**Background**

A university robotics group records lidar, camera and radar data on campus paths, gravel and short grass. It needs a four-wheeled lidar research rover that carries its sensors and test equipment at a steady walking pace and can be rearranged between campaigns. Twenty rovers a year are planned.

**Goals**

- Carry 175 kg on the deck at 0.9 m/s.
- Run for 3 hours at an average of 400 W from a 48 V supply, and recharge from a 230 V socket without removing the battery.
- Turn on the spot on dry paving with full load. Climb a 10° slope, and hold there without power.
- Carry the top lidar's beams at least 1.25 m above the ground, and let the user tilt it by hand at least 15° each way.
- Stop from either end and by radio. Stops latch and need a deliberate reset, as in ISO 13850.
- Let one person push a dead rover away.

**Constraints**

- At most 1,400 mm long and 1,650 mm high. It must pass a 900 mm doorway.
- At most 150 kg without load, with at least 80 mm of ground clearance.
- Sensors supplied by the group: a spinning lidar (103 mm diameter, one central 1/4-20 thread, two pins 88.9 mm apart), a solid-state lidar, a planar scanner that needs a low, clear view ahead, three C-mount cameras, a radar, a floor camera and four ultrasonic sensors.
- The planar scanner must survive the rover pushing against a fixed obstacle.
- Use is outdoors in dry weather, with dust and splashes from wet ground.
- The maker is a small machining and sheet-metal workshop. It has no dies or moulds, and two fitters assemble with hand tools.

The designer's answer:

**What the brief asks of each wheel**

I estimate 120 kg for the rover. It could reach 134 kg, so I size with that: (134 + 175) × 9.81 / 4 = 758 N a wheel. The wheels stand 640 mm apart across and 550 mm along, on 483 mm tyres.

- Turning on the spot, friction 0.8: 0.8 × 758 × 275/422 × 0.2415 = 95 N m a wheel. At friction 1.0 it is 119 N m.
- A 10° slope: 3,031 × sin 10° / 4 × 0.2415 = 32 N m.
- Rough ground, all weight on two wheels and scrubbing sideways: 1,516 N up and 1,516 N sideways at one tyre.

Turning sizes the drives. The third case sizes the wheel bearings.

**1. Fixed wheels, steered by driving the two sides apart**

Steerable wheels would scrub less. Even at the full 900 mm width they must swing by 37° to turn on the spot, and a 483 × 175 mm wheel then reaches 216 mm inward from its centre. The body between the wheels would shrink to about 290 mm, and four steering drives would be added. Fixed wheels leave a body 340 mm wide. There is no suspension: the balloon tyres take small bumps, and on rough ground a wheel may lift.

**2. Two gear stages folded back onto the wheel's axis**

The motor gives 2.4 N m rated and 4.5 N m peak. At 94 % efficiency, 95 N m needs at least 42:1. In one stage a 17-tooth pinion would need a gear of over 700 teeth, which at module 0.8 is wider than the tyre.

Two stages do it: 163/17 at module 0.8 and 79/17 at module 1.5. Both pairs fit 72 mm centres, so motor and wheel share one axis. The ratio is 44.56:1.

- Rated: 2.4 × 44.56 × 0.94 = 100 N m. Peak: 188 N m.
- Speed: 1,600 / 44.56 = 35.9 rpm, or 0.9 m/s.

The teeth are straight, so they put no thrust on the bearings. Motor shaft, countershaft and gears are case-hardened 16MnCr5. The countershaft hangs below the axle, so the gear case is the lowest point, 91.5 mm above the floor.

**3. One drive module, four times**

Gearbox, motor, brake and encoder form one unit, bolted on from outside with the motor reaching into the tub. Opposite motors end 77 mm apart. Six M6 screws enter the 7.94 mm side plate. The worst wheel moment, 1,516 × 150 + 1,516 × 241.5 = 594 N m, together with the direct side pull, loads each of the lowest two with about 1.8 kN.

The wheel shaft runs in two 30205 taper bearings, back to back, in a housing that reaches into the rim. Their load points lie 48 mm apart. The outer one takes about 10 kN from the wheel, and at most 12 kN with the gear's force at peak torque, against a static rating of 33.5 kN. At the hub's keyway the 25 mm shaft sees 392,000 / 1,252 = 313 MPa. Quenched and tempered 42CrMo4 yields at about 750 MPa, so it carries that once; fatigue at the keyway must be worked out before release.

**4. Brakes that hold without power and let go by hand**

A 2 N m spring brake on each motor holds 2 × 44.56 = 89 N m at the wheel. Pushing a dead rover against all four would take 4 × 89 / 0.2415 = 1,470 N, so a latching handle in the rear wall releases them through four Bowden cables. It needs about 100 N.

Each lever rises about 6 × sin 5° = 0.5 mm at the plate's hooks, and 0.36 mm of that is play. This leaves little more than the brake's gap of 0.15 mm, so every cable has an adjuster.

**5. A closed tub with the battery low**

The tub is welded from 5052 sheet. The 48 V, 25 Ah battery stands on its floor between two bulkheads, and the electronics tray lies on their flanges. The 4.76 mm lid is the deck. With 1,720 N spread over the 330 mm between the tower posts, it bends across the 312 mm between its screw rows at about 54 MPa and sags about 3 mm.

Both stop buttons and the radio stop act on a safety relay, which drops two contactors in series and all brakes. The computer stays on. The charger is built in, and drives are inhibited while it is on the mains.

**6. An open tower of slotted profile**

A single mast would stand in the middle of the load. A closed sheet box would need new holes for every piece of equipment added. Four 30 × 30 posts with rails leave 433 mm above the deck, and nuts slide in the slots.

The lidar's window is centred 1,434 mm up, 156 mm above the roof. Two nested 304 stainless yokes give 20° of tilt each way, held by clamp screws.

**7. A nose that takes knocks before the sensors do**

The scanner hangs upside down, with its window between two bent guards. At friction 1.0 the wheels could push with 134 × 9.81 = 1,310 N empty and about 3,030 N laden. On one guard that gives about 0.26 × 1,310 × 80.6 = 27,500 N mm at the crown, or 63,500 laden. The surface yields at 21,900 N mm and the full section at 32,800, so a laden push would fold the guard. The drives therefore cap the wheels' mean forward torque at 60 N m, and at 28 when the inertial sensor shows that the rover faces downhill, where the weight adds the slope's 32. Then 4 × 60 / 0.2415 = 994 N bends one guard with 0.26 × 994 × 80.6 = 20,800 N mm, 5 % below yield. A brace leads the lower guard's load into the tub.

The ultrasonic sensors sit on swept arms spanning 774 mm, inside the tyres' 815 mm. With 100 N on its tip, an arm sees 163 MPa beside its inner sensor hole. 6061-T6, which yields at about 275 MPa, leaves more margin there than 5052 at 193.

**8. Cables**

Leads leave the tub through M16 glands, five in front and two behind. The tower's cable crosses the deck. A load set down on a mains lead there could bare 230 V, so the mains cord is detachable and plugs into a capped inlet in the tub's front wall, beside the nose. The lidar's lead has a free loop for the full tilt, with a few millimetres to spare by estimate; its length must be proved at both stops.

**Making twenty a year**

- Sheet parts: laser-cut and bent, in four stock thicknesses and two inside radii for all but the arms and the guards' rolled fronts. Clinched nuts and studs give threads where one hand can't reach.
- Gear cases and covers: milled from 6061, each pocket open to one side. Eighty a year don't justify casting patterns.
- Housings, shafts and hubs: turned. Gears: hobbed, with room for the hob to run out.
- Tower and nose rails: sawn from stock profile.
- Lidar adapter: printed in PETG, as it joins a round seat, pins and a cable slot.
- Bought: motor kits, brakes, encoders, bearings, seals, wheels, battery, power units, sensors and fasteners.

**Assembly and service**

1. Press the nuts into floor pan and bulkheads. Weld, tap and coat the tub, then press in its studs.
2. Fit wall units, charger and battery.
3. Build the four drive modules aside and bolt them on.
4. Connect and adjust the release cables. Lower the loaded tray, plug it in and close the lid.
5. Build up the tower, then bolt on the nose brace, the nose, the rear carrier and last the guards.
6. Fit hubs and wheels last. Test stops, reset and release with the wheels lifted.

A motor comes off its gearbox from inside, with the gears still closed. The battery comes out after lid and tray.

**Check against the brief**

- Payload 175 kg: met on stress if spread (54 of 193 MPa); point loads to be tested.
- 0.9 m/s: not shown laden. The tyre's full radius gives 0.91 m/s, but a rolling radius 2.1 mm smaller gives only 0.90. To be tested; below that, the motors need more than 1,600 rpm or a lower ratio.
- 3 h at 400 W: 48 × 25 / 400 = 3.0 h, with no reserve for ageing, so not shown. Usable capacity to be tested; under 1,200 Wh, a larger battery is needed.
- Recharging in place from 230 V: met.
- Turning on the spot: met for short turns, with 119 of the peak 188 N m at friction 1.0. At 0.8 with equal wheel loads, 95 of the rated 100 N m is too close to call long turns met. At 1.0, or with the load off centre, it draws on the peak, and winding thermistors limit long turns; the motors' heating is to be calculated.
- 10° slope: met, 32 N m against 60 driving forward, with the cap that the scanner's guards need, and 89 holding.
- Length 1,227 mm, width 815 mm, height 1,477 mm with the lidar tilted: met.
- Mass 120 to 134 kg: met by estimate; to be weighed.
- Clearance 91.5 mm: met at the tyre's full radius; to be tested laden, with more tyre pressure if it sinks over 11.5 mm. The tub alone would leave 150 mm.
- Lidar height 1,434 mm, tilt 20°: met.
- Stops and reset: provided; conformity to be tested.
- Pushing by hand: missed. The handle frees the wheels, but latched on a 10° slope it lets a laden rover run away with 526 N. A lever on a push bar, which brakes when let go, must replace the handle before release; its grip force is to be worked out, and the model still has the latching handle. Rolling effort to be tested.
- Scanner protection: not yet shown. In a steady push straight ahead, empty or laden, the drives' cap holds one guard to 20,800 of 21,900 N mm, but a torque error over 5 % uses that up. The drives' accuracy must be established, and the guards thickened to suit. The cap doesn't limit turning, so the force on a guard's side swung against a post is to be worked out and tested. The cap leaves 28 N m for climbing over the slope's 32. Impacts to be tested. A laden push against a post is to be tested, on the level and downhill.
- Supplied sensors: all mounted. The planar scanner's clear view ahead is met: its hood, 168 to 270 mm up, lies between guard edges at 167 and 283 mm.
- Dust and splashes: tub gasketed; to be tested. The tower's recorder and lidar interface have only a roof and a front plate, and the C-mount cameras no cover; all stay open to both until sealed housings are added.
- Hand tools: enough for the screws; bearings and clinched parts need a press, to be agreed with the workshop.

Also open: the tub has no fan, so its heat is to be tested. The tower's cable crosses the loading area, where a load can crush it; it must be rerouted along the edge or covered, which the model doesn't have yet. Until then, loads must stand clear of it.

design.py (build123d, millimetres) builds the pieces and their assembly, and ends with product, the parts list, where each made piece names the folder of its shop programs. Its other words: bodies: what moves as one, the first standing still; joins: how the copies of a body hold; joints: a tree, each at 0 in the pose drawn; holds_by: the pair that keeps a setting, or hand, or load; stops: copies that meet at the end of a range; couples: gears, screws, belts and cables; followers: pushed along until they touch; rolls: how it runs on the floor; cables: drawn only; order: each copy with the way it comes from, and how far; show: about six seconds of the product at work; along: threaded on before the wire is fixed; carries: the load of its use; yearly: how many are made in a year; spec: the ratings, loads, sizes and flows of such a product; drives: what moves each axis; tools: tool points with their payload. Part 1 of 4:

FILE: design.py
import math

from build123d import *


# Four-wheeled, skid-steered lidar rover. The nose points to -y, the axles run along x.

# Stock sheet, and the inside radius that it is bent to
THIN, THICK, FRAME_T, SIDE_T = 3.04, 4.76, 6.35, 7.94
THIN_BEND, THICK_BEND = 4, 6
ARM_T, ARM_BEND = 6.35, 16  # 6061-T6: 100 N on an arm's tip gives 163 MPa beside its inner sonar
# All cut edges are broken by hand and drawn sharp
CLEAR = {3: 3.4, 4: 4.5, 5: 5.5, 6: 6.6, 10: 11}  # clearance holes
CORE = {3: 2.5, 4: 3.3, 5: 4.2, 6: 5, 8: 6.8, 10: 8.5}  # tap drills
CLINCH = {4: (5.4, 7.9), 5: (6.4, 8.7)}  # self-clinching nuts: hole and body
SINK = 2.24  # countersunk head over its thread, ISO 10642
LEAD, CENTRE_DEPTH = 0.5, 2.6  # lead-in on seats, spigots and shaft ends; centre holes

# Wheels
TRACK, WHEELBASE = 640, 550
TYRE_D, TYRE_W, TREAD_DEPTH, KNOBS = 483, 168, 8, 22  # 19 x 7-10
AXLE_Z = TYRE_D / 2
RIM_D, RIM_W, RIM_LIP, RIM_WELL, RIM_T, DISC_T = 254, 140, 12, 112, 2.5, 4  # 10 x 5.5 inch rim
STUD_PCD, PILOT_D = 110, 60  # 4 x 110 quad wheel

# Tub and deck
BODY_HALF, TUB_FRONT, TUB_REAR, TUB_BOTTOM, FRAME_TOP = 170, -426, 362, 150, 428
INNER_HALF, WALL_TOP, FLOOR_Z = BODY_HALF - SIDE_T, FRAME_TOP - FRAME_T, TUB_BOTTOM + THIN
TUB_L, TUB_MID = TUB_REAR - TUB_FRONT, (TUB_REAR + TUB_FRONT) / 2
FRAME_W, GASKET_T, GASKET_GAP, LID_SPACER_D = 28, 3, 2, 6  # a spacer at each screw sets the gap
LID_L, LID_CLIP, LID_Z = TUB_L + 8, 12, FRAME_TOP + GASKET_GAP
DECK_Z = LID_Z + THICK
LID_PITCH_X, LID_PITCH_Y = 78, 95
LID_SCREWS = [(i * LID_PITCH_X, j * LID_PITCH_Y) for i in range(-2, 3) for j in range(-4, 5) if abs(i) == 2 or abs(j) == 4]
BULKHEAD_Y, BULKHEAD_FLANGE, TRAY_Z, WAY_Z = 152, 32, 335, 290
PLUG_WINDOW, AIR_HOLE, AIR_X = (70, 50), 80, 85  # the battery's plugs are pushed on through the bulkheads
FRONT_GLANDS, REAR_GLANDS, GLAND_D = (-75, -25, 25, 75, 125), (-30, 30), 16  # M16 x 1.5
REAR_GLAND_Z, SWITCH_Z, PANEL_HOLE, PANEL_PITCH, HUB_Z = 365, WAY_Z + 10, 40, 56, 372
RESET_X, RESET_D = 135, 19  # M19 x 1 push button in the rear wall
INLET_AT, INLET_D = (-138, 235), 25  # M25 x 1.5 mains inlet in the front wall, reached beside the nose and under its lower hoop

# Gearbox. Its z runs outward along the axle from the tub's side; the countershaft lies below the axle.
CENTRES, CASE_R, CAVITY_R, SCREW_R = 72, 78, 67, 72.5
CASE_FLOOR, CASE_SPLIT, COVER_FLOOR, COVER_FACE = 12, 38, 49, 62
MODULE_1, PINION_1, WHEEL_1 = 0.8, 17, 163
MODULE_2, PINION_2, WHEEL_2 = 1.5, 17, 79
BACKLASH = 0.06
SLANT = SCREW_R * math.sin(math.radians(45))
MOUNT_SCREWS = [(s * x, y) for s in (-1, 1) for x, y in ((SLANT, SLANT), (SCREW_R, 0), (SCREW_R, -CENTRES))]  # M6
COVER_SCREWS = [(0, SCREW_R), (-SLANT, -CENTRES - SLANT), (SLANT, -CENTRES - SLANT), (0, -CENTRES - SCREW_R)]  # M5
DOWELS, DOWEL_D, DOWEL_L, DOWEL_FIT = [(-SCREW_R, -CENTRES / 2), (SCREW_R, -CENTRES / 2)], 5, 16, 0.02
JACK_HOLES, JACK_THREAD, GREASE_AT = [(s * SCREW_R, -CENTRES / 4) for s in (-1, 1)], 10, (38, -85)  # two cover screws in these lift the cover
COVER_THREAD, SNOUT_THREAD, RELIEF_D, RELIEF_H = 14, 8.5, 25, 1
END_FLOAT = 0.3  # behind the motor's tail bearing
B6002, B6005 = (15, 32, 9, 20.4), (25, 47, 12, 32)  # bore, outside, width, over the inner ring
BK1512, NEEDLE_Z, NEEDLE_GRIP, JOURNAL_L = (15, 21, 12), COVER_FLOOR + LEAD, 0.03, 10.5  # closed needle cup in an R6 seat; it lifts off with the cover
B30205, RACE_R, RACE_ANGLE = (25, 52, 16.25, 15, 13), 20.5, 14  # taper rollers: bore, outside, width, cone, cup
SLIP, TIGHT = 0.02, 0.01  # comes off a shaft or spigot that slides home; the grip of a bearing's seats (m5, M7)
KEY_3, KEY_6, KEY_8 = (3, 3, 10, 1.8), (6, 6, 14, 3.5), (8, 7, 28, 4)  # DIN 6885 width, height, length, depth in the shaft
CLIP_T, CLIP_GROOVE_W, COUNTER_GROOVE, OUTPUT_GROOVE = 1.2, 1.3, 19, 23.9  # DIN 471
COUNTER_SEAT, WHEEL_1_Z, WHEEL_1_W, WHEEL_1_HUB, PINION_2_Z, PINION_2_W = 20, 15, 10, 32, 30, 18
WHEEL_2_Z, WHEEL_2_W, WHEEL_2_HUB, COLLAR_Z, COLLAR_D = 31, 16, 40, 60, 32
WEB_HOLES, WEB_R, WEB_HOLE_D = 6, 38, 22

# Wheel shaft, its housing and the hub
# Its two bearings stand back to back. Laden on two wheels and scrubbing sideways, each takes 12 kN at most of its static 33.5.
SHAFT_D, SHAFT_START, INNER_Z, OUTER_Z = 25, 27.5, 63, 119  # the last two are the cones' backs
CUP_BACKS, SPACER_D, SPACER_Z, SPACER_END = (INNER_Z + B30205[2], OUTER_Z - B30205[2]), 31, INNER_Z + B30205[3], OUTER_Z - B30205[3]
SNOUT_SPIGOT, SNOUT_START, SNOUT_FLANGE, SNOUT_FLANGE_T, SNOUT_D, SNOUT_END, SNOUT_SCREW_R = 62, 55, 104, 13, 66, 128, 42
ORING_D, CASE_ORING_D, ORING_CORD, ORING_Z, ORING_W, ORING_DEPTH = 59, 110, 2, 57, 2.65, 1.5
BORE_CLIP_T, BORE_GROOVE, BORE_GROOVE_W, SEAL_D, SEAL_W, RUNNER_L = 2, 55, 2.15, 30, 7, 12
BORE_GROOVES = (CUP_BACKS[0] + BORE_CLIP_T - BORE_GROOVE_W, CUP_BACKS[1] - BORE_CLIP_T)  # a circlip behind each cup, so that one bore seats both
WHEEL_Z = TRACK / 2 - BODY_HALF
HUB_START, HUB_D, HUB_FLANGE, HUB_FLANGE_T, HUB_PILOT_L = OUTER_Z + RUNNER_L, 45, 136, 10, 6
HUB_FACE = WHEEL_Z + HUB_FLANGE_T
HUB_END = HUB_FACE + HUB_PILOT_L
NUT_THREAD, THREAD_L, THREAD_RELIEF, THREAD_RELIEF_W = 20, 32, 16.6, 5
SHAFT_STEP = HUB_END - 3
GEAR_KEY_Z, HUB_KEY_Z = (WHEEL_2_Z + COLLAR_Z) / 2, (HUB_START + SHAFT_STEP) / 2

# Motor
MOTOR_D, MOTOR_L, MOTOR_WALL, MOTOR_SPIGOT, MOTOR_SPIGOT_L, MOTOR_LIP = 104, 62, 12, 58, 6, 40
MOTOR_HOLE, MOTOR_SCREW_R, SHIELD_THREAD, SHOULDER_D = MOTOR_D + 0.6, 47.25, 11, 30
STATOR_D, STATOR_BORE, STACK_L, STACK_Z, WINDING_L, BOND, STATOR_STEP = 85, 63, 23, -20, 5.5, 0.05, 82
ROTOR_BORE, ROTOR_L, ROTOR_COLLAR, AIR_GAP, SLOTS, POLES = 51, 27, 55, 0.6, 18, 20
ROTOR_Z = STACK_Z + (ROTOR_L - STACK_L) / 2
SHIELD_T, SHIELD_SPIGOT_L, NOTCH_W, NOTCH_R, LEAD_R = 9, 3, 14, 40, 45  # the leads leave along the axis, inside the motor's diameter
TAIL_BEARING_Z, BRAKE_Z = SHIELD_SPIGOT_L - MOTOR_L, -MOTOR_L - SHIELD_T
PINION_1_Z, PINION_1_W, NECK_D = 14, 12, 11.5
BRAKE_D, BRAKE_L, BRAKE_R, BRAKE_BORE, BRAKE_FLANGE, BRAKE_DISC, BRAKE_PLATE, BRAKE_HUB_L = 76, 37, 33, 10, 5, 5.5, 4, 14
BRAKE_KEY_Z, ENCODER_Z = BRAKE_Z - BRAKE_FLANGE - BRAKE_HUB_L / 2, BRAKE_Z - BRAKE_L - THICK
ENCODER_D, ENCODER_BORE, ENCODER_L, READER_X, READER_PITCH = 20.4, 8, 18, 27.7, 28
ENCODER_HUB, SET_SCREW_Z, READER, READER_FACE, READER_SINK, BRAKE_HUB = 15, 14, (35, 25, 10), ENCODER_D / 2 + 0.5, 2, 18
ENCODER_SCREWS = [(-READER_PITCH / 2, READER_X), (READER_PITCH / 2, READER_X)]

# The brakes' hand release: a lever on each, and four Bowden cables to one handle in the rear wall
# Each lever lifts 150 N of springs at 8.7 : 1, so the handle takes about 100 N with the cables' friction.
BRAKE_GAP, LEVER_R, LEVER_T, LEVER_W, LEVER_Z, LEVER_PIVOT, LEVER_PIN, LEVER_TURN = 0.15, 39, 2.5, 8, 24, 6, 4, 5
HOOK_W, HOOK_T, HOOK_PLAY, WIRE_R, TAB_W, ADJUSTER = 4, 2, 0.36, 46, 11, (5, 8, 8)  # the adjuster's thread, head, and length of each
RELEASE_Z, RELEASE_TRAVEL, RELEASE_GRIP, RELEASE_REACH = AXLE_Z - WIRE_R, 4.5, (14, 80), 38
BOWDEN_X, BOWDEN_Z, BOWDEN_HOLE = 148, RELEASE_Z - 13, 12

# Battery and electronics
BATTERY, PAD_T, PAD_GAP, STRAP_W, STRAP_X, STUD_Y, STRAP_END = (260, 220, 165), 6, 4.2, 30, 80, 131, 144
BATTERY_Z = FLOOR_Z + THIN + PAD_GAP
STUDS = [(i * STRAP_X, j * STUD_Y) for i in (-1, 1) for j in (-1, 1)]
TRAY_W, TRAY_L, TRAY_LIP, TRAY_TOP = 280, 400, 20, TRAY_Z + THIN
TONGUE_W, TRAY_FRONT, TRAY_REAR = 206, -346, 330  # the tray's ends are narrow, so that the drives' leads rise beside them with their plugs on
TRAY_SCREWS = [(i * 115, j * (BULKHEAD_Y + 20)) for j in (-1, 1) for i in (-1, 1)]
NUT_ROOM = 10
BOARD_T, BOARD_R, BOARD_EDGE, STANDOFF_L, STANDOFF_D = 1.6, 3, 4.5, 12, 4.2
DRIVE_BOARD, STOP_BOARD, STOP_BOARD_PROPS = (96, 120), (180, 90), [(i * 45, j * 28) for i in (-1, 0, 1) for j in (-1, 1)]
DRIVE_BOARDS, STOP_BOARD_AT = [(i * 51, y) for y in (TRAY_FRONT + 62, TRAY_REAR - 62) for i in (-1, 1)], (-42, 25)
EAR, EAR_T, SOCKET_H = 10, 3, 6
COMPUTER, SWITCH, CONVERTER, IMU, RADIO, CONTACTOR, FUSES = (150, 96, 46), (60, 80, 30), (64, 74, 32), (30, 36, 20), (36, 56, 22), (48, 48, 46), (64, 70, 34)
NOSE_HUB, INTERFACE, CHARGER, CHOPPER, SAFETY_RELAY, BRANCHES = (120, 60, 32), (70, 90, 28), (200, 60, 40), (200, 50, 34), (60, 70, 40), (70, 40, 30)
CHARGER_AT, EARTH_STUDS, LID_STUD_Y, LUG_T, LUG_L, LUG_D = (0, -364), [(130, -364), (-130, -364)], -382, 0.8, 20, 4.5
COMPUTER_AT, SWITCH_AT, IMU_AT, RADIO_AT, FUSES_AT = (-20, -168), (-88, -66), (-40, 168), (98, -135), (88, 110)
CONVERTER_AT, CONTACTOR_AT, SAFETY_RELAY_AT, BRANCHES_AT, CHOPPER_AT = [(0, -66), (88, -66)], [(0, 110), (-88, 110)], (92, 25), (60, 168), (0, 195)
TRAY_UNITS = [
    (COMPUTER_AT, COMPUTER), (SWITCH_AT, SWITCH), (IMU_AT, IMU), (RADIO_AT, RADIO), (FUSES_AT, FUSES), (BRANCHES_AT, BRANCHES), (SAFETY_RELAY_AT, SAFETY_RELAY),
    *[(p, CONVERTER) for p in CONVERTER_AT], *[(p, CONTACTOR) for p in CONTACTOR_AT],
]

# Tower, of 30 x 30 profile with slot 8
PROFILE, SLOT_8, SLOT_6 = 30, (8.2, 2.2, 16.5, 9, 2.8), (6.2, 1.8, 11, 6, 1.6)  # mouth, lip, inside, depth, upright side
POST_X, POST_Y, POST_FOOT, POST_TOP, PLATE_H = 200, 180, 240, 1273, 405
TOWER_W, TOWER_D = 2 * POST_X + PROFILE, 2 * POST_Y + PROFILE
RAIL_Z = (POST_TOP - PLATE_H + PROFILE / 2, POST_TOP - PROFILE / 2)
CROSS_RAIL_L, SIDE_RAIL_L, RAIL_THREAD = 2 * POST_X - PROFILE, 2 * POST_Y - PROFILE, 22
POST_BOLT_Z, POST_SPACER_T, POST_SPACER_L = (265, 395), POST_X - PROFILE / 2 - BODY_HALF, 170
POSTS = [(i * POST_X, j * POST_Y) for j in (-1, 1) for i in (-1, 1)]
PLATE_INSET, PLATE_Y, PLATE_Z = 45, -TOWER_D / 2, POST_TOP - PLATE_H / 2
PLATE_RAIL_SCREWS = [(i * (POST_X - PLATE_INSET), z) for z in RAIL_Z for i in (-1, 1)]
PLATE_POST_SCREWS = [(i * POST_X, z) for z in (RAIL_Z[0] + PLATE_INSET, RAIL_Z[1] - PLATE_INSET) for i in (-1, 1)]
ROOF_INSET, ROOF_Z, ROOF_GLAND = 65, POST_TOP + THICK, (0, 120)
ROOF_CROSS_SCREWS = [(i * (POST_X - ROOF_INSET), j * POST_Y) for j in (-1, 1) for i in (-1, 1)]
ROOF_SIDE_SCREWS = [(i * POST_X, j * (POST_Y - ROOF_INSET)) for i in (-1, 1) for j in (-1, 1)]
LOFT_W, LOFT_Z = 260, RAIL_Z[0] + PROFILE / 2  # the shelf behind the front plate
LOFT_SCREWS = [(i * 100, j * POST_Y) for j in (-1, 1) for i in (-1, 1)]
RECORDER_AT, INTERFACE_AT = (10, -50), (20, 80)
FLASH, FLASH_FLANGE, FLASH_AT = (138, 92, 92), (172, 100, 12), (22, 969)  # the solid-state lidar
FLASH_SCREWS = [(i * 79, j * 41) for i in (-1, 1) for j in (-1, 1)]
LABEL = (150, 113, 0.3)

# Spinning lidar and its tilting bracket
LIDAR_Y, PIVOT_Z, TILT, LOCK_R, PIVOT_HOLE, TILT_HOLE, WASHER_T = 20, 1346, 20, 28, 6.3, 6.1, 1.6
YOKE_W, YOKE_D, YOKE_R, YOKE_SCREW_X = 88, 54, 14, 22
CRADLE_W, CRADLE_D, CRADLE_R, CRADLE_TOP = YOKE_W - 2 * (THIN + WASHER_T), 44, 11, 17
ADAPTER_L, ADAPTER_W, ADAPTER_T, ADAPTER_D, ADAPTER_SEAT, ADAPTER_H, ADAPTER_SLOT = 170, 66, 16, 114, 28, 41, 16
ADAPTER_SCREWS, ADAPTER_Z = [(i * 77, j * 24) for i in (-1, 1) for j in (-1, 1)], PIVOT_Z + CRADLE_TOP + THICK
LIDAR_D, LIDAR_BASE, LIDAR_WINDOW, LIDAR_CAP, LIDAR_Z = 103.3, 19, 38, 14.7, ADAPTER_Z + ADAPTER_SEAT
LIDAR_PINS, LIDAR_THREAD, LIDAR_THREAD_L, LIDAR_SCREW_L = 88.9, 6.35, 7.1, 41.28  # two pins and one 1/4-20 thread, 9/32 inch deep; the screw enters 5.5

# Nose
NOSE_Y, NOSE_W, NOSE_TOP, BROW_BOTTOM, NOSE_BOTTOM, LAP_TOP, LAP_Z = -560, 240, 520, 403, 135, 455, 436
LAP_Y, HOOP_Y, NOSE_SCREW_X, WINDOW_W, WINDOW_TOP = NOSE_Y + THICK, NOSE_Y + 2 * THICK, 108, 146, 332
BAR_H, HOOP_LEG, HOOP_CORNER, HOOP_Z, HOOP_SCREW_X, HOOP_BOLTS, REAR_Y = 34, 192, 28, (272, 408), 103, (142, 178), 430
HOOPS = [(HOOP_Y, HOOP_Z[0], 1), (HOOP_Y, HOOP_Z[1], 1), (REAR_Y, HOOP_Z[1], -1)]  # outer face, height, the way its legs point
ARM_Z, ARM_ROOT, ARM_KNEE, ARM_L, ARM_SWEEP, ARM_SCREW_X = 499, 20, 126, 266, 12, 35
SONAR_AT, SONAR_D, SONAR_THREAD, TIE_AT, HOOP_TIE_X = (29, 247), 29, 12, (8, 75, 163), 132
NOSE_RAIL, RAIL_Y, SHELF_FRONT, SHELF_D, SHELF_SCREW_X = (40, 20), LAP_Y + ARM_T, -532, 80, 56
NOSE_CORES = [(s * NOSE_RAIL[1] / 2, 0) for s in (-1, 1)]
NOSE_HOLLOW = [(s * x, s * y) for s in (1, -1) for x, y in ((2.9, -8.2), (2.9, -5.9), (6, -2.4), (6, 2.4), (2.9, 5.9), (2.9, 8.2))]
SHELF_Z, SHELF_SCREW_Y = ARM_Z + NOSE_RAIL[1] / 2, RAIL_Y + 30
SHELF_TOP = SHELF_Z + THICK
CAMERA, CAMERA_X, CAMERA_Y, CAMERA_FOOT, CAMERA_SCREW_Y, CAMERA_PITCH = (40, 46, 36), (-99, 57, 99), -535, (32, 20, 16), -500, 20
CAMERA_Z = SHELF_TOP + CAMERA_FOOT[2] + CAMERA[2] / 2
RADAR, RADAR_Z, RADAR_SCREW_X = (110, 74, 40), 468, 35
FLOOR_CAMERA, FLOOR_CAMERA_Z, FLOOR_SCREW_X = (44, 44, 62), 371, 12  # it looks forward over the scanner, and sees the floor from 0.9 m on
FLOOR_WINDOW, FLOOR_WINDOW_Y, FLOOR_OUTLET = (20, 16, 1), -4, (32, 24)
SCANNER_Y, SCANNER_D, SCANNER_FOOT, SCANNER_HOOD, SCANNER_BODY, SCANNER_TOP, SCANNER_BACK = -627, 140, 154, 168, 270, 312, -582
SCANNER_SCREWS = [(i * 40, j * 8) for i in (-1, 1) for j in (-1, 1)]
SCANNER_BAND, SCANNER_LAMPS_Y, SCANNER_FLAP, SCANNER_FLAP_Y = 66, -24, (52, 14), -44
GUARD_R, GUARD_H, GUARD_Z, GUARD_SCREW_X, GUARD_FOOT = 83, 30, (152, 298), 98, 108
BRACE_H, BRACE_SCREWS = 60, [(s * 55, 182) for s in (-1, 1)]  # leads a knock on the lower guard into the tub
SEAM_W, SEAM_DEPTH = 0.8, 0.5  # between the covers of bought units

# Stop buttons, rear carrier, antenna and beacon
STOP_BOX, STOP_BASE, STOP_H, STOP_HEAD, STOP_RISE, STOP_SCREW_X, STOP_Y = 68, 24, 53, 38, 25, 22, (-500, 474)
STOP_ARCH = 35  # the base rises into the lid over each cable entry
CARRIER_W, CARRIER_BOTTOM, CARRIER_TOP, CARRIER_D = 232, 385, 517, 84
CARRIER_HOLES = [(x, z) for x in (-35, 5) for z in (450, 485)]
ANTENNA_X, ANTENNA_Z, ANTENNA_REACH, ANTENNA_L, ANGLE_W, ANGLE_LEG, ANGLE_SCREWS = 104, 500, 22, 200, 24, 34, (-6, 6)
MAST, MAST_Y, MAST_FOOT, MAST_BOLT_Z, BEACON_Z, BEACON_X, BEACON_D = 15, -340, 345, (360, 400), 595, 138, 72
PERCH_W, PERCH_DROP, PERCH_SCREW_Z, BEACON_PITCH = 76, 48, (BEACON_Z - 38, BEACON_Z - 22), 44
MAST_TOP, POST_TIE_Z = BEACON_Z - THIN - THIN_BEND - 1, 575
RISER_TIE, RISER_TIE_Z = 40.5, (760, 840)  # round a rear post and the tower's cable
BIGHT_R, LIDAR_LOOP_R = 26, 28  # the tower's cable leaves its gland straight and arches over the lid's edge; the lidar's has slack for its whole tilt

# Bought parts
CAP_HEADS = {3: (5.5, 2.5), 4: (7, 3), 5: (8.5, 4), 6: (10, 5), LIDAR_THREAD: (9.5, 4.8), 10: (16, 8)}  # ISO 4762 head and key
LOCK_NUTS = {4: (7, 3.2, 5), 5: (8, 4.7, 6.2), 6: (10, 5.2, 7), 20: (30, 18, 24)}  # ISO 10511 across flats, hexagon, height
WASHERS = {6: (6.4, 12, WASHER_T), 20: (21, 37, 3)}  # ISO 7089
THICK_WASHER = (6.4, 17, 3)  # DIN 7349
HAMMER_6, HAMMER_5 = (6, 16, 7.8, 4.2, 1.8, 1.6), (5, 10, 5.8, 3.1, 1, 1.3)  # thread, length, width, body, bevel, neck
HAMMER_SPRING = (6.4, 7.6, SLOT_8[3] - SLOT_8[1] - HAMMER_6[3])  # presses on the slot's floor and keeps the nut in an upright slot
GLAND_THREAD, GLAND_H, GLAND_BORE, GLAND_NUT = 8, 25, 10.2, (19, 2.8)
CROWN_R, SHOULDER_R, CARCASS_T, KNOB, SHOULDER_KNOB, SIDE_LUG, LINK = 105, 40, 6, (30, 42), (22, 36), (12, 24), (16, 66)
KNOB_LEAN, SHOULDER_LEAN, LUG_LEAN = 21, 43, 74  # from the crown, in degrees
VALVE_R, RIM_WINDOW, RIM_WINDOW_R = RIM_WELL - RIM_T, 34, 88
SOCKET_D, SOCKETS = 11, {COMPUTER: 5, SWITCH: 4, CONVERTER: 2, IMU: 1, RADIO: 3, CONTACTOR: 4, FUSES: 11, BRANCHES: 7, SAFETY_RELAY: 2, NOSE_HUB: 14, INTERFACE: 5, CHARGER: 4, CHOPPER: 1}
PANEL_FLANGE, SWITCH_DEPTH, KNOB_Z, POLE_X = (68, 48, EAR_T), 45, 10, 3.6
BATTERY_SOCKET, BATTERY_WELL, BATTERY_HANDLE = (40, 16, 24), (80, 130, 38), (20, 10)
RESET_HEAD, RESET_THREAD_L, RESET_DEPTH, RESET_BUTTON, RESET_TRAVEL, RESET_NUT = (22, 2), 16, 37, 14.5, 2.5, (22, 3)
INLET_THREAD_L, INLET_DEPTH, INLET_NUT = 16, 32, (30, 4)
C_MOUNT, LENSES = 25.4, ((36, 45), (40, 52))  # diameter and length
STOP_COLLAR, STOP_TRAVEL, STOP_ENTRY_Z, STOP_THREAD = 6, 5, 13, 8
SONAR_FACE, SONAR_L, SONAR_NUT, TIE_W, TIE_T, TIE_GAP, TIE_TAIL = 3, 24, (17, 4), 3.6, 1.1, 3.4, 122
BEACON_BASE, BEACON_H, BEACON_FLUTES, ANTENNA_STUD, ANTENNA_STUD_L = 20, 74, 24, 8, 14
SCANNER_PLUGS, SCANNER_PLUG_Y, SCANNER_PLUG_H, FLOOR_PLUG_Z, RADAR_PLUG = (-34, -52), -571, 14, 388, (18, 28, 22)
FLASH_WINDOW, FLASH_WINDOW_Y, FLASH_PLUG_L, LIDAR_SPINDLE = (130, 72, 1.5), 6, 18, 12
DRIVE_PLUGS = {"power": (15, 52), "motor": (15, -10), "hall": (27, -53), "encoder": (7, -53), "bus in": (-12, -53), "bus out": (-28, -53)}
STOP_PLUG_ROWS = (
    ("supply", "relay contacts", "charger", "relay inputs", "reset", "front button", "rear button", "radio", "release"),
    ("precharge", "contactor 2", "contactor 1", "beacon", "computer", "brake 1", "brake 2", "brake 3", "brake 4"),
)
STOP_PLUGS = {name: ((k - 4) * 18, (j - 0.5) * 76) for j, row in enumerate(STOP_PLUG_ROWS) for k, name in enumerate(row)}

UP = (Align.CENTER, Align.CENTER, Align.MIN)
DOWN = (Align.CENTER, Align.CENTER, Align.MAX)


def circle_of(radius, count, start):
    return [(radius * math.cos(math.radians(start + k * 360 / count)), radius * math.sin(math.radians(start + k * 360 / count))) for k in range(count)]


def ears(place, size):
    """The two screws of a flanged case."""
    return [(place[0] + s * (size[0] + EAR) / 2, place[1]) for s in (-1, 1)]


def board_screws(size, place=(0, 0)):
    """The screws of a circuit board: one in each corner, and on the stop board six more behind its rows of plugs."""
    corners = [(i * (size[0] / 2 - BOARD_EDGE), j * (size[1] / 2 - BOARD_EDGE)) for i in (-1, 1) for j in (-1, 1)]
    return [(place[0] + x, place[1] + y) for x, y in corners + (STOP_BOARD_PROPS if size == STOP_BOARD else [])]


MOTOR_SCREWS, SHIELD_SCREWS, BRAKE_SCREWS = circle_of(MOTOR_SCREW_R, 4, 45), circle_of(MOTOR_SCREW_R, 2, 0), circle_of(BRAKE_R, 3, 270)
SNOUT_SCREWS, WHEEL_STUDS = circle_of(SNOUT_SCREW_R, 6, 0), circle_of(STUD_PCD / 2, 4, 45)
UNIT_SCREWS = [p for place, size in TRAY_UNITS for p in ears(place, size)]
STANDOFFS = [p for place in DRIVE_BOARDS for p in board_screws(DRIVE_BOARD, place)] + board_screws(STOP_BOARD, STOP_BOARD_AT)
LOFT_UNIT_SCREWS = ears(RECORDER_AT, COMPUTER) + ears(INTERFACE_AT, INTERFACE)
PANEL_SCREWS = [(s * PANEL_PITCH / 2, z) for z in (SWITCH_Z, RELEASE_Z) for s in (-1, 1)]
HUB_SCREWS, UNIT_STUDS = ears((0, HUB_Z), NOSE_HUB), ears(CHARGER_AT, CHARGER) + ears(CHOPPER_AT, CHOPPER)
FLANGE_NUTS = sorted({(x if y > 0 else -x, abs(y) - BULKHEAD_Y) for x, y in UNIT_SCREWS if 0 < abs(y) - BULKHEAD_Y < BULKHEAD_FLANGE})  # the tray's nuts over either bulkhead
HOOP_SIDE_SCREWS = [(y + way * along, z) for y, z, way in HOOPS for along in HOOP_BOLTS]
SIDE_THREADS = [  # M6 in a side plate, as y and height over the axle
    *[(e * WHEELBASE / 2 + x, y) for e in (-1, 1) for x, y in MOUNT_SCREWS],
    *[(e * POST_Y, z - AXLE_Z) for e in (-1, 1) for z in POST_BOLT_Z],
    *[(y, z - AXLE_Z) for y, z in HOOP_SIDE_SCREWS],
    *[(MAST_Y, z - AXLE_Z) for z in MAST_BOLT_Z],
]
LAP_SCREWS, GUARD_SCREWS = [(s * NOSE_SCREW_X, LAP_Z) for s in (-1, 1)], [(s * GUARD_SCREW_X, z) for z in GUARD_Z for s in (-1, 1)]
CARRIER_SCREWS = [(s * HOOP_SCREW_X, z) for z in HOOP_Z for s in (-1, 1)]
CAMERA_SCREWS = [(x + s * CAMERA_PITCH / 2, CAMERA_SCREW_Y) for x in CAMERA_X for s in (-1, 1)]


def stepped(start, *steps):
    """Half outline (radius, z) of round steps (diameter, up to z, chamfer at its start, chamfer at its end), from z = start upward.
    A chamfer lies below the step's diameter on a shaft, and is given negative in a bore."""
    points = []
    for d, end, first, last in [(*step, 0, 0)[:4] for step in steps]:
        points += [(d / 2 - first, start), (d / 2, start + abs(first))] if first else [(d / 2, start)]
        points += [(d / 2, end - abs(last)), (d / 2 - last, end)] if last else [(d / 2, end)]
        start = end
    return points


# Outlines of the turned pieces; the wheel shaft is of quenched and tempered bar
MOTOR_HOUSING_OUT = stepped(-MOTOR_L, (MOTOR_D, 0, 1, LEAD), (MOTOR_SPIGOT - SLIP, MOTOR_SPIGOT_L, 0, LEAD))
MOTOR_HOUSING_IN = stepped(-MOTOR_L, (STATOR_D + BOND, STACK_Z, -LEAD), (STATOR_STEP, -MOTOR_WALL), (B6005[1] - TIGHT, 0, -LEAD), (MOTOR_LIP, MOTOR_SPIGOT_L))
SHIELD_OUT = stepped(BRAKE_Z, (MOTOR_D, -MOTOR_L, 1, LEAD), (STATOR_D, TAIL_BEARING_Z, 0, LEAD))
SHIELD_IN = stepped(BRAKE_Z, (RELIEF_D, TAIL_BEARING_Z - B6002[2] - END_FLOAT), (B6002[1] - TIGHT, TAIL_BEARING_Z, 0, -LEAD))
MOTOR_SHAFT = stepped(
    ENCODER_Z - ENCODER_L,
    (ENCODER_BORE - SLIP, ENCODER_Z - LEAD, LEAD),
    (BRAKE_BORE - SLIP, BRAKE_Z - BRAKE_FLANGE, LEAD),
    (B6002[0] - 2, TAIL_BEARING_Z - B6002[2] - 1),
    (B6002[0] + TIGHT, TAIL_BEARING_Z, LEAD),
    (COUNTER_SEAT, ROTOR_Z - ROTOR_L),
    (ROTOR_BORE - 0.04, ROTOR_Z, LEAD),
    (ROTOR_COLLAR, ROTOR_Z + 3),
    (SHOULDER_D, -MOTOR_WALL),
    (B6005[0] + TIGHT, LEAD, 0, 1.5),  # the long chamfer clears the hob
    (NECK_D, PINION_1_Z),
    (MODULE_1 * (PINION_1 + 2), PINION_1_Z + PINION_1_W),
)
COUNTERSHAFT = stepped(
    CASE_FLOOR - B6002[2],
    (B6002[0] + TIGHT, CASE_FLOOR, LEAD),
    (COUNTER_SEAT - SLIP, PINION_2_Z, 0.3),
    (MODULE_2 * (PINION_2 + 2), PINION_2_Z + PINION_2_W),
    (COUNTER_SEAT, COVER_FLOOR),
    (BK1512[0] - SLIP, COVER_FLOOR + JOURNAL_L, 0, LEAD),
)
COUNTER_WHEEL_OUT = stepped(WHEEL_1_Z, (MODULE_1 * (WHEEL_1 + 2), WHEEL_1_Z + WHEEL_1_W), (WHEEL_1_HUB, PINION_2_Z, 0, LEAD))
COUNTER_WHEEL_IN = stepped(WHEEL_1_Z, (COUNTER_SEAT, PINION_2_Z, 0, -LEAD))
OUTPUT_WHEEL_OUT = stepped(WHEEL_2_Z, (MODULE_2 * (WHEEL_2 + 2), WHEEL_2_Z + WHEEL_2_W), (WHEEL_2_HUB, COLLAR_Z, 0, LEAD))
OUTPUT_WHEEL_IN = stepped(WHEEL_2_Z, (SHAFT_D, COLLAR_Z, 0, -LEAD))
WHEEL_SHAFT = stepped(
    SHAFT_START,
    (SHAFT_D - SLIP, COLLAR_Z, LEAD),
    (COLLAR_D, INNER_Z),
    (SHAFT_D + TIGHT, SPACER_Z),
    (SHAFT_D - SLIP, SHAFT_STEP, 0, LEAD),
    (NUT_THREAD, SHAFT_STEP + THREAD_L, 0, 2),
)
SPACER_OUT, SPACER_IN = stepped(SPACER_Z, (SPACER_D, SPACER_END)), stepped(SPACER_Z, (SHAFT_D + 0.1, SPACER_END, 0, -0.3))
SNOUT_OUT = stepped(SNOUT_START, (SNOUT_SPIGOT - SLIP, COVER_FACE, LEAD), (SNOUT_FLANGE, COVER_FACE + SNOUT_FLANGE_T, 0, 1), (SNOUT_D, SNOUT_END, 0, 1))
SNOUT_IN = stepped(SNOUT_START, (B30205[1] - TIGHT, SNOUT_END, -LEAD, -1))
HUB_OUT = stepped(HUB_START, (HUB_D, WHEEL_Z, 1), (HUB_FLANGE, HUB_FACE, 1, 1), (PILOT_D - 0.1, HUB_END, 0, 1))
HUB_IN = stepped(HUB_START, (SHAFT_D, HUB_END, -LEAD))


# Sketches that several pieces share


def section(outside, inside=None):
    """The half section of a round piece, ready to revolve about z."""
    inside = inside or [(0, outside[0][1]), (0, outside[-1][1])]
    with BuildSketch(Plane.XZ) as half:
        with BuildLine():
            Polyline(*outside, *inside[::-1], close=True)
        make_face()
    return half.sketch


def between_centres(outside):
    """The half section of a shaft with a centre hole of 60 degrees in each end."""
    start, end, r = outside[0][1], outside[-1][1], CENTRE_DEPTH * math.tan(math.radians(30))
    return section(outside, [(r, start), (0, start + CENTRE_DEPTH), (0, end - CENTRE_DEPTH), (r, end)])


def bent(plane, line, t, r):
    """The edge of a sheet of thickness t along a middle line, bent to the inside radius r at each corner."""
    line = [Vector(*p) for p in line]
    ways = [(b - a).normalized() for a, b in zip(line, line[1:])]
    normals = [Vector(-w.Y, w.X) for w in [ways[0], *ways, ways[-1]]]
    mitres = [(a + b) * (t / 2 / (1 + a.dot(b))) for a, b in zip(normals, normals[1:])]
    with BuildSketch(plane) as edge:
        with BuildLine():
            Polyline(*[p + m for p, m in zip(line, mitres)], *[p - m for p, m in zip(line, mitres)][::-1], close=True)
        make_face()
        for p, m, a, b in zip(line[1:], mitres[1:], ways, ways[1:]):
            inward = m * math.copysign(1, a.cross(b).Z)
            fillet(edge.vertices().sort_by_distance(p + inward)[0], r)
            fillet(edge.vertices().sort_by_distance(p - inward)[0], r + t)
    return edge.sketch


def holes(plane, places, d):
    with BuildSketch(plane) as discs:
        with Locations(*places):
            Circle(d / 2)
    return discs.sketch


def arc_slot(plane, radius, start, sweep, width):
    with BuildSketch() as slot:
        SlotArc(CenterArc((0, 0), radius, start, sweep), width)
    return plane * slot.sketch


def oblong(z, radius):
    """The gearbox's outline, round axle and countershaft."""
    with BuildSketch(Plane.XY.offset(z)) as outline:
        with Locations((0, -CENTRES / 2)):
            SlotCenterToCenter(CENTRES, 2 * radius, rotation=90)
    return outline.sketch


def tooth_gaps(z, module, teeth):
    """All that lies outside an involute gear of 20 degrees with a tooth on +x."""
    pitch = module * teeth / 2
    base, root, tip = pitch * math.cos(math.radians(20)), pitch - 1.25 * module, pitch + module
    involute = lambda r: math.tan(math.acos(base / r)) - math.acos(base / r)
    half = lambda r: (math.pi * module / 2 - BACKLASH) / (2 * pitch) + involute(pitch) - involute(max(r, base))
    foot, step = max(base, root), 2 * math.pi / teeth
    edges = []
    for k in range(teeth):
        spot = lambda r, side, n=k: (r * math.cos(n * step + side * half(r)), r * math.sin(n * step + side * half(r)))
        for side in (-1, 1):
            edges.append(Edge.make_three_point_arc(spot(foot, side), spot((foot + tip) / 2, side), spot(tip, side)))
            if foot > root:
                edges.append(Edge.make_line(spot(root, side), spot(foot, side)))
        edges.append(Edge.make_three_point_arc(spot(tip, -1), spot(tip, 0), spot(tip, 1)))
        edges.append(Edge.make_three_point_arc(spot(root, 1), spot(root, 0, k + 0.5), spot(root, -1, k + 1)))
    return Pos(0, 0, z) * Face(Wire.make_circle(tip + module), [Wire(edges)])


def shaft_keyway(d, z, key):
    """A keyway's floor on the +x side of a shaft."""
    with BuildSketch(Plane((d / 2 - key[3], 0, z), x_dir=(0, 0, 1), z_dir=(1, 0, 0))) as floor:
        SlotOverall(key[2], key[0])
    return floor.sketch


def keyway_reach(d, key):
    return d / 2 + key[1] - key[3] + 0.3


def hub_keyway(d, z, key):
    with BuildSketch(Plane.XY.offset(z)) as way:
        Rectangle(keyway_reach(d, key), key[0], align=(Align.MIN, Align.CENTER))
    return way.sketch


def profile_outline(w, h, slot):
    """Corners of a slotted profile w x h, with a slot in each square of each side; a third number is a corner's radius."""
    mouth, lip, inside, depth, side = slot
    module, floor = min(w, h), inside / 2 - (depth - lip - side)
    half = [(mouth / 2, 0), (mouth / 2, lip), (inside / 2, lip), (inside / 2, lip + side), (floor, depth)]
    groove = [(-a, b) for a, b in half] + half[::-1]
    points = []
    for (x, y), (dx, dy), length in (((-w / 2, -h / 2), (1, 0), w), ((w / 2, -h / 2), (0, 1), h), ((w / 2, h / 2), (-1, 0), w), ((-w / 2, h / 2), (0, -1), h)):
        points.append((x, y, module / 15))
        for k in range(round(length / module)):
            points += [(x + dx * ((k + 0.5) * module + a) - dy * b, y + dy * ((k + 0.5) * module + a) + dx * b) for a, b in groove]
    return points


def profile(w, h, slot, cores, core_d):
    points = profile_outline(w, h, slot)
    with BuildSketch() as face:
        Polygon(*[p[:2] for p in points], align=None)
        fillet([v for v in face.vertices() if abs(v.X) + abs(v.Y) > (w + h) / 2 - 0.01], points[0][2])
        with Locations(*cores):
            Circle(core_d / 2, mode=Mode.SUBTRACT)
    return face.sketch


def facing_front(y):
    """A plane across the rover, drawn in x and z; its normal points forward."""
    return Plane.XZ.offset(-y)


# The tub, welded of aluminium plate


def make_side_plate():
    with BuildPart() as plate:
        with BuildSketch() as outline:
            with Locations((TUB_MID, (TUB_BOTTOM + WALL_TOP) / 2 - AXLE_Z)):
                Rectangle(TUB_L, WALL_TOP - TUB_BOTTOM)
            fillet(outline.vertices().group_by(Axis.Y)[0], THIN_BEND + THIN)
            with GridLocations(WHEELBASE, 0, 2, 1):
                Circle(MOTOR_HOLE / 2, mode=Mode.SUBTRACT)
            with Locations(*SIDE_THREADS):
                Circle(3, mode=Mode.SUBTRACT)
        extrude(amount=SIDE_T)
    return plate.part


def make_floor_pan():
    front, rear, low = TUB_FRONT + THIN / 2, TUB_REAR - THIN / 2, TUB_BOTTOM + THIN / 2
    with BuildPart() as pan:
        extrude(bent(Plane.YZ, [(front, WALL_TOP), (front, low), (rear, low), (rear, WALL_TOP)], THIN, THIN_BEND), INNER_HALF, both=True)
        for plane, places, d in (
            (facing_front(front), [(x, WAY_Z) for x in FRONT_GLANDS], GLAND_D + 0.4),
            (facing_front(front), HUB_SCREWS, CLINCH[4][0]),
            (facing_front(front), [INLET_AT], INLET_D + 0.2),
            (facing_front(rear), [(x, REAR_GLAND_Z) for x in REAR_GLANDS], GLAND_D + 0.4),
            (facing_front(front), BRACE_SCREWS, CLINCH[5][0]),
            (facing_front(rear), [(0, SWITCH_Z), (0, RELEASE_Z)], PANEL_HOLE),
            (facing_front(rear), [(RESET_X, REAR_GLAND_Z)], RESET_D + 0.2),
            (facing_front(rear), PANEL_SCREWS, CLINCH[4][0]),
            (Plane.XY.offset(low), STUDS + EARTH_STUDS, 6),
            (Plane.XY.offset(low), UNIT_STUDS, 4),
        ):
            extrude(holes(plane, places, d), THIN, both=True, mode=Mode.SUBTRACT)
    return pan.part


def make_bulkhead():
    with BuildPart() as bulkhead:
        extrude(bent(Plane.YZ, [(THIN / 2, FLOOR_Z), (THIN / 2, TRAY_Z - THIN / 2), (BULKHEAD_FLANGE, TRAY_Z - THIN / 2)], THIN, THIN_BEND), INNER_HALF, both=True)
        with BuildSketch(Plane.XZ):
            with Locations((0, WAY_Z)):
                RectangleRounded(*PLUG_WINDOW, 8)
            for x, z, d in ((AIR_X, AXLE_Z, AIR_HOLE), (BOWDEN_X, BOWDEN_Z, BOWDEN_HOLE)):
                with Locations((-x, z), (x, z)):
                    Circle(d / 2)
        extrude(amount=-THIN, mode=Mode.SUBTRACT)
        extrude(holes(Plane.XY.offset(TRAY_Z), [(x, y - BULKHEAD_Y) for x, y in TRAY_SCREWS if y > 0], CLINCH[5][0]), -THIN, mode=Mode.SUBTRACT)
        extrude(holes(Plane.XY.offset(TRAY_Z), FLANGE_NUTS, NUT_ROOM), -THIN, mode=Mode.SUBTRACT)
    return bulkhead.part


def deck_ring(hole):
    with BuildSketch() as ring:
        Rectangle(2 * BODY_HALF, TUB_L)
        chamfer(ring.vertices().group_by(Axis.Y)[-1], LID_CLIP - (LID_L - TUB_L) / 2)
        RectangleRounded(2 * (BODY_HALF - FRAME_W), TUB_L - 2 * FRAME_W, 8, mode=Mode.SUBTRACT)
        with Locations(*LID_SCREWS):
            Circle(hole / 2, mode=Mode.SUBTRACT)
    return ring.sketch


def make_deck_frame():
    with BuildPart() as frame:
        with BuildSketch():
            Rectangle(2 * BODY_HALF, TUB_L)
            RectangleRounded(2 * (BODY_HALF - FRAME_W), TUB_L - 2 * FRAME_W, 8, mode=Mode.SUBTRACT)
            with Locations(*LID_SCREWS):
                Circle(1.5, mode=Mode.SUBTRACT)
        extrude(amount=FRAME_T)
    return frame.part


def make_lid_gasket():
    with BuildPart() as gasket:
        extrude(deck_ring(LID_SPACER_D), GASKET_T)
    return gasket.part


def make_deck_lid():
    with BuildPart() as lid:
        with BuildSketch() as outline:
            Rectangle(2 * BODY_HALF, LID_L)
            chamfer(outline.vertices().group_by(Axis.Y)[-1], LID_CLIP)
            with Locations((0, LID_STUD_Y - TUB_MID)):
                Circle(3, mode=Mode.SUBTRACT)  # for its flush earth stud
        extrude(amount=THICK)
        with Locations(*[(x, y, THICK) for x, y in LID_SCREWS]):
            CounterSinkHole(CLEAR[3] / 2, 3 * SINK / 2, counter_sink_angle=90)
    return lid.part


def make_battery_tray():
    side = BATTERY[0] / 2 + THIN_BEND + THIN / 2
    with BuildPart() as tray:
        extrude(bent(Plane.XZ, [(-side, 30), (-side, THIN / 2), (side, THIN / 2), (side, 30)], THIN, THIN_BEND), STRAP_END, both=True)
        extrude(holes(Plane.XY, STUDS, CLEAR[6]), THIN, mode=Mode.SUBTRACT)
    return tray.part


def make_battery_pad():
    with BuildPart() as pad:
        with BuildSketch():
            RectangleRounded(BATTERY[0] - 10, BATTERY[1] - 10, 8)
        extrude(amount=PAD_T)
    return pad.part


def make_battery_strap():
    side, top = BATTERY[1] / 2 + 0.5 + THIN / 2, PAD_GAP + BATTERY[2] + THIN / 2
    with BuildPart() as strap:
        extrude(bent(Plane.YZ, [(-STRAP_END, THIN / 2), (-side, THIN / 2), (-side, top), (side, top), (side, THIN / 2), (STRAP_END, THIN / 2)], THIN, THIN_BEND), STRAP_W / 2, both=True)
        extrude(holes(Plane.XY, [(0, -STUD_Y), (0, STUD_Y)], CLEAR[6]), THIN, mode=Mode.SUBTRACT)
    return strap.part


def make_electronics_tray():
    side = (TRAY_W - THIN) / 2
    with BuildPart() as tray:
        extrude(bent(Plane.XZ, [(-side, TRAY_LIP), (-side, THIN / 2), (side, THIN / 2), (side, TRAY_LIP)], THIN, THIN_BEND), TRAY_L / 2, both=True)
        with BuildSketch():
            with Locations((0, (TRAY_FRONT + TRAY_REAR) / 2)):
                RectangleRounded(TONGUE_W, TRAY_REAR - TRAY_FRONT, 5)
        extrude(amount=THIN)
        for places, d in ((TRAY_SCREWS, CLEAR[5]), (UNIT_SCREWS, CLINCH[4][0]), (STANDOFFS, STANDOFF_D)):
            extrude(holes(Plane.XY, places, d), THIN, mode=Mode.SUBTRACT)
    return tray.part


def bare_board(size):
    with BuildPart() as board:
        with BuildSketch():
            RectangleRounded(*size, BOARD_R)
            with Locations(*board_screws(size)):
                Circle(1.6, mode=Mode.SUBTRACT)
        extrude(amount=BOARD_T)
    return board.part


def make_drive_board():
    return bare_board(DRIVE_BOARD)


def make_stop_board():
    return bare_board(STOP_BOARD)


# The wheel drive; all four share these pieces


def make_gear_case():
    with BuildPart() as case:
        extrude(oblong(0, CASE_R), CASE_SPLIT)
        chamfer(case.edges().group_by(Axis.Z)[0], LEAD)
        extrude(oblong(CASE_FLOOR, CAVITY_R), CASE_SPLIT, mode=Mode.SUBTRACT)
        revolve(section(stepped(0, (MOTOR_SPIGOT, CASE_FLOOR, -LEAD))), Axis.Z, mode=Mode.SUBTRACT)
        add(make_ring(CASE_ORING_D, CASE_ORING_D + 2 * ORING_W, ORING_DEPTH), mode=Mode.SUBTRACT)  # seals the motor's hole in the tub
        seat = CASE_FLOOR - B6002[2]
        revolve(Pos(0, -CENTRES) * section(stepped(seat - RELIEF_H, (RELIEF_D, seat), (B6002[1] - TIGHT, CASE_FLOOR, 0, -LEAD))), Axis((0, -CENTRES, 0), (0, 0, 1)), mode=Mode.SUBTRACT)
        extrude(holes(Plane.XY, MOTOR_SCREWS, 5), CASE_FLOOR, mode=Mode.SUBTRACT)  # the motor bolts on from its own side
        top = Plane.XY.offset(CASE_SPLIT)
        for places, d, depth in (
            (MOUNT_SCREWS, CLEAR[6], CASE_SPLIT),
            (COVER_SCREWS, 5, COVER_THREAD),
            (COVER_SCREWS, CORE[5], COVER_THREAD + 3),
            (DOWELS, DOWEL_D - DOWEL_FIT, DOWEL_L / 2),
            (DOWELS, DOWEL_D - 0.2, DOWEL_L / 2 + 2),
        ):
            extrude(holes(top, places, d), -depth, mode=Mode.SUBTRACT)
    return case.part


def make_gear_cover():
    with BuildPart() as cover:
        extrude(oblong(CASE_SPLIT, CASE_R), COVER_FACE - CASE_SPLIT)
        chamfer(cover.edges().group_by(Axis.Z)[-1], LEAD)
        extrude(oblong(CASE_SPLIT, CAVITY_R), COVER_FLOOR - CASE_SPLIT, mode=Mode.SUBTRACT)
        revolve(section(stepped(COVER_FLOOR, (SNOUT_SPIGOT, COVER_FACE, 0, -1))), Axis.Z, mode=Mode.SUBTRACT)
        revolve(Pos(0, -CENTRES) * section(stepped(COVER_FLOOR, (BK1512[1] - NEEDLE_GRIP, COVER_FACE, 0, -LEAD))), Axis((0, -CENTRES, 0), (0, 0, 1)), mode=Mode.SUBTRACT)
        for places, d, depth in (
            (MOUNT_SCREWS, CLEAR[6], COVER_FACE),
            (COVER_SCREWS, CLEAR[5], COVER_FACE),
            (JACK_HOLES, 5, COVER_FACE),
            ([GREASE_AT], 6, COVER_FACE),
            (DOWELS, DOWEL_D + DOWEL_FIT, DOWEL_L / 2 + 1),
            (DOWELS, DOWEL_D - 0.2, DOWEL_L / 2 + 3),
        ):
            extrude(holes(Plane.XY.offset(CASE_SPLIT), places, d), depth, mode=Mode.SUBTRACT)
        extrude(holes(Plane.XY.offset(CASE_SPLIT + JACK_THREAD), JACK_HOLES, CLEAR[5]), COVER_FACE, mode=Mode.SUBTRACT)
        for d, depth in ((6, SNOUT_THREAD), (CORE[6], SNOUT_THREAD + 2)):  # blind, so that they don't pass the O-ring by
            extrude(holes(Plane.XY.offset(COVER_FACE), SNOUT_SCREWS, d), -depth, mode=Mode.SUBTRACT)
    return cover.part


def make_motor_housing():
    with BuildPart() as housing:
        revolve(section(MOTOR_HOUSING_OUT, MOTOR_HOUSING_IN), Axis.Z)
        extrude(holes(Plane.XY, MOTOR_SCREWS, CLEAR[5]), -MOTOR_L, mode=Mode.SUBTRACT)
        extrude(holes(Plane.XY.offset(-MOTOR_L), SHIELD_SCREWS, 4), SHIELD_THREAD, mode=Mode.SUBTRACT)
        extrude(holes(Plane.XY.offset(-MOTOR_L), SHIELD_SCREWS, CORE[4]), SHIELD_THREAD + 3, mode=Mode.SUBTRACT)
    return housing.part


def make_motor_shield():
    with BuildPart() as shield:
        revolve(section(SHIELD_OUT, SHIELD_IN), Axis.Z)
        with BuildSketch(Plane.XY.offset(BRAKE_Z)):
            for places, d in ((MOTOR_SCREWS, CLEAR[5]), (SHIELD_SCREWS, CLEAR[4]), (BRAKE_SCREWS, 4)):
                with Locations(*places):
                    Circle(d / 2)
            SlotCenterPoint((0, MOTOR_D / 2), (0, NOTCH_R), NOTCH_W)
        extrude(amount=SHIELD_T + SHIELD_SPIGOT_L, mode=Mode.SUBTRACT)
    return shield.part


def make_motor_shaft():
    with BuildPart() as shaft:
        revolve(between_centres(MOTOR_SHAFT), Axis.Z)
        extrude(tooth_gaps(PINION_1_Z, MODULE_1, PINION_1), PINION_1_W, dir=(0, 0, 1), mode=Mode.SUBTRACT)
        extrude(shaft_keyway(BRAKE_BORE, BRAKE_KEY_Z, KEY_3), KEY_3[1], mode=Mode.SUBTRACT)
    return shaft.part

def groove(z, width, d):
    """Section of a groove in a shaft, from z upward, down to the diameter d."""
    return section(stepped(z, (d + 10, z + width)), stepped(z, (d, z + width)))


def make_countershaft():
    with BuildPart() as shaft:
        revolve(between_centres(COUNTERSHAFT), Axis.Z)
        revolve(groove(WHEEL_1_Z - CLIP_GROOVE_W, CLIP_GROOVE_W, COUNTER_GROOVE), Axis.Z, mode=Mode.SUBTRACT)
        extrude(tooth_gaps(PINION_2_Z, MODULE_2, PINION_2), PINION_2_W, dir=(0, 0, 1), mode=Mode.SUBTRACT)
        extrude(shaft_keyway(COUNTER_SEAT, (WHEEL_1_Z + PINION_2_Z) / 2, KEY_6), KEY_6[1], mode=Mode.SUBTRACT)
    return shaft.part


def gear_wheel(outside, inside, module, teeth, width, key):
    bore, start, end = 2 * inside[0][0], inside[0][1], inside[-1][1]
    with BuildPart() as wheel:
        revolve(section(outside, inside), Axis.Z)
        extrude(hub_keyway(bore, start, key), end - start, mode=Mode.SUBTRACT)
        extrude(holes(Plane.XY.offset(start), circle_of(WEB_R, WEB_HOLES, 30), WEB_HOLE_D), width, mode=Mode.SUBTRACT)
        extrude(tooth_gaps(start, module, teeth), width, dir=(0, 0, 1), mode=Mode.SUBTRACT)
    return wheel.part


def make_counter_wheel():
    return gear_wheel(COUNTER_WHEEL_OUT, COUNTER_WHEEL_IN, MODULE_1, WHEEL_1, WHEEL_1_W, KEY_6)


def make_output_wheel():
    return gear_wheel(OUTPUT_WHEEL_OUT, OUTPUT_WHEEL_IN, MODULE_2, WHEEL_2, WHEEL_2_W, KEY_8)


def make_wheel_shaft():
    with BuildPart() as shaft:
        revolve(between_centres(WHEEL_SHAFT), Axis.Z)
        revolve(groove(WHEEL_2_Z - CLIP_GROOVE_W, CLIP_GROOVE_W, OUTPUT_GROOVE), Axis.Z, mode=Mode.SUBTRACT)
        revolve(groove(SHAFT_STEP, THREAD_RELIEF_W, THREAD_RELIEF), Axis.Z, mode=Mode.SUBTRACT)
        for z in (GEAR_KEY_Z, HUB_KEY_Z):
            extrude(shaft_keyway(SHAFT_D, z, KEY_8), KEY_8[1], mode=Mode.SUBTRACT)
    return shaft.part


def make_bearing_spacer():  # its ends are ground to give the pair of bearings 0.02 to 0.05 of end play
    with BuildPart() as spacer:
        revolve(section(SPACER_OUT, SPACER_IN), Axis.Z)
    return spacer.part


def make_bearing_housing():
    with BuildPart() as housing:
        revolve(section(SNOUT_OUT, SNOUT_IN), Axis.Z)
        revolve(groove(ORING_Z, ORING_W, ORING_D), Axis.Z, mode=Mode.SUBTRACT)
        for z in BORE_GROOVES:
            revolve(section(stepped(z, (BORE_GROOVE, z + BORE_GROOVE_W))), Axis.Z, mode=Mode.SUBTRACT)
        extrude(holes(Plane.XY.offset(COVER_FACE), SNOUT_SCREWS, CLEAR[6]), SNOUT_FLANGE_T, mode=Mode.SUBTRACT)
    return housing.part


def make_hub():
    with BuildPart() as hub:
        revolve(section(HUB_OUT, HUB_IN), Axis.Z)
        extrude(hub_keyway(SHAFT_D, HUB_START, KEY_8), HUB_END - HUB_START, mode=Mode.SUBTRACT)
        extrude(holes(Plane.XY.offset(WHEEL_Z), WHEEL_STUDS, 10), HUB_FLANGE_T, mode=Mode.SUBTRACT)
    return hub.part


def make_encoder_plate():
    with BuildPart() as plate:
        with BuildSketch():
            Circle(BRAKE_R + 7)
            SlotCenterPoint((0, -WIRE_R / 2), (0, -WIRE_R), TAB_W)  # holds the release cable's adjuster
            for places, d in (([(0, 0)], ENCODER_D + 2), (BRAKE_SCREWS, CLEAR[4]), (ENCODER_SCREWS, 3), ([(0, -WIRE_R)], ADJUSTER[0])):
                with Locations(*places):
                    Circle(d / 2, mode=Mode.SUBTRACT)
        extrude(amount=THICK)
    return plate.part


# The tower


def make_post():
    with BuildPart() as post:
        extrude(profile(PROFILE, PROFILE, SLOT_8, [(0, 0)], CORE[8]), POST_TOP - POST_FOOT)
        extrude(holes(Plane.YZ, [(0, z - POST_FOOT) for z in POST_BOLT_Z + RAIL_Z], CLEAR[6]), PROFILE, both=True, mode=Mode.SUBTRACT)
        extrude(holes(Plane.XZ, [(0, z - POST_FOOT) for z in RAIL_Z], CLEAR[6]), PROFILE, both=True, mode=Mode.SUBTRACT)  # the key reaches the rails' screws here
    return post.part


def rail(length):
    with BuildPart() as bar:
        extrude(profile(PROFILE, PROFILE, SLOT_8, [(0, 0)], CORE[8]), length / 2, both=True)
        with Locations((0, 0, (length - RAIL_THREAD) / 2), (0, 0, (RAIL_THREAD - length) / 2)):
            Cylinder(4, RAIL_THREAD, mode=Mode.SUBTRACT)  # M8 in the core
    return bar.part


def make_cross_rail():
    return rail(CROSS_RAIL_L)


def make_side_rail():
    return rail(SIDE_RAIL_L)


def make_post_spacer():
    with BuildPart() as spacer:
        Box(POST_SPACER_T, PROFILE, POST_SPACER_L)
        with BuildSketch(Plane.YZ):
            with GridLocations(0, POST_BOLT_Z[1] - POST_BOLT_Z[0], 1, 2):
                Circle(CLEAR[6] / 2)
        extrude(amount=POST_SPACER_T, both=True, mode=Mode.SUBTRACT)
    return spacer.part


def flat_plate(w, h, t, middle, *drilled):
    """A rectangular plate with broken corners; each further word is a list of places and their hole."""
    with BuildPart() as plate:
        with BuildSketch():
            RectangleRounded(w, h, 1.5)
            for places, d in drilled:
                with Locations(*[(x - middle[0], y - middle[1]) for x, y in places]):
                    Circle(d / 2, mode=Mode.SUBTRACT)
        extrude(amount=t)
    return plate.part


def make_front_plate():
    flash = [(FLASH_AT[0] + x, FLASH_AT[1] + z) for x, z in FLASH_SCREWS]
    return flat_plate(TOWER_W, PLATE_H, THIN, (0, PLATE_Z), (PLATE_RAIL_SCREWS + PLATE_POST_SCREWS, CLEAR[6]), (flash, CLEAR[5]), ([FLASH_AT], 24))


def make_roof():
    yoke = [(s * YOKE_SCREW_X, LIDAR_Y) for s in (-1, 1)]
    return flat_plate(TOWER_W, TOWER_D, THICK, (0, 0), (ROOF_CROSS_SCREWS + ROOF_SIDE_SCREWS + yoke, CLEAR[6]), ([ROOF_GLAND], GLAND_D + 0.4))


def make_tower_shelf():
    return flat_plate(LOFT_W, TOWER_D - 2, THIN, (0, 0), (LOFT_SCREWS, CLEAR[6]), (LOFT_UNIT_SCREWS, CLINCH[4][0]))


def cheek(depth, start, shoulder, centre, radius):
    """A yoke seen from its side: full depth from start to shoulder, then tapering to a round end."""
    away = math.copysign(1, centre - start)
    reach = math.hypot(depth / 2, centre - shoulder)
    lean = math.atan2(depth / 2, abs(centre - shoulder)) - math.asin(radius / reach)
    touch = (radius * math.cos(lean), centre + away * radius * math.sin(lean))
    with BuildSketch(Plane.YZ) as side:
        with BuildLine():
            Polyline(touch, (depth / 2, shoulder), (depth / 2, start), (-depth / 2, start), (-depth / 2, shoulder), (-touch[0], touch[1]))
            ThreePointArc((-touch[0], touch[1]), (0, centre + away * radius), touch)
        make_face()
    return side.sketch
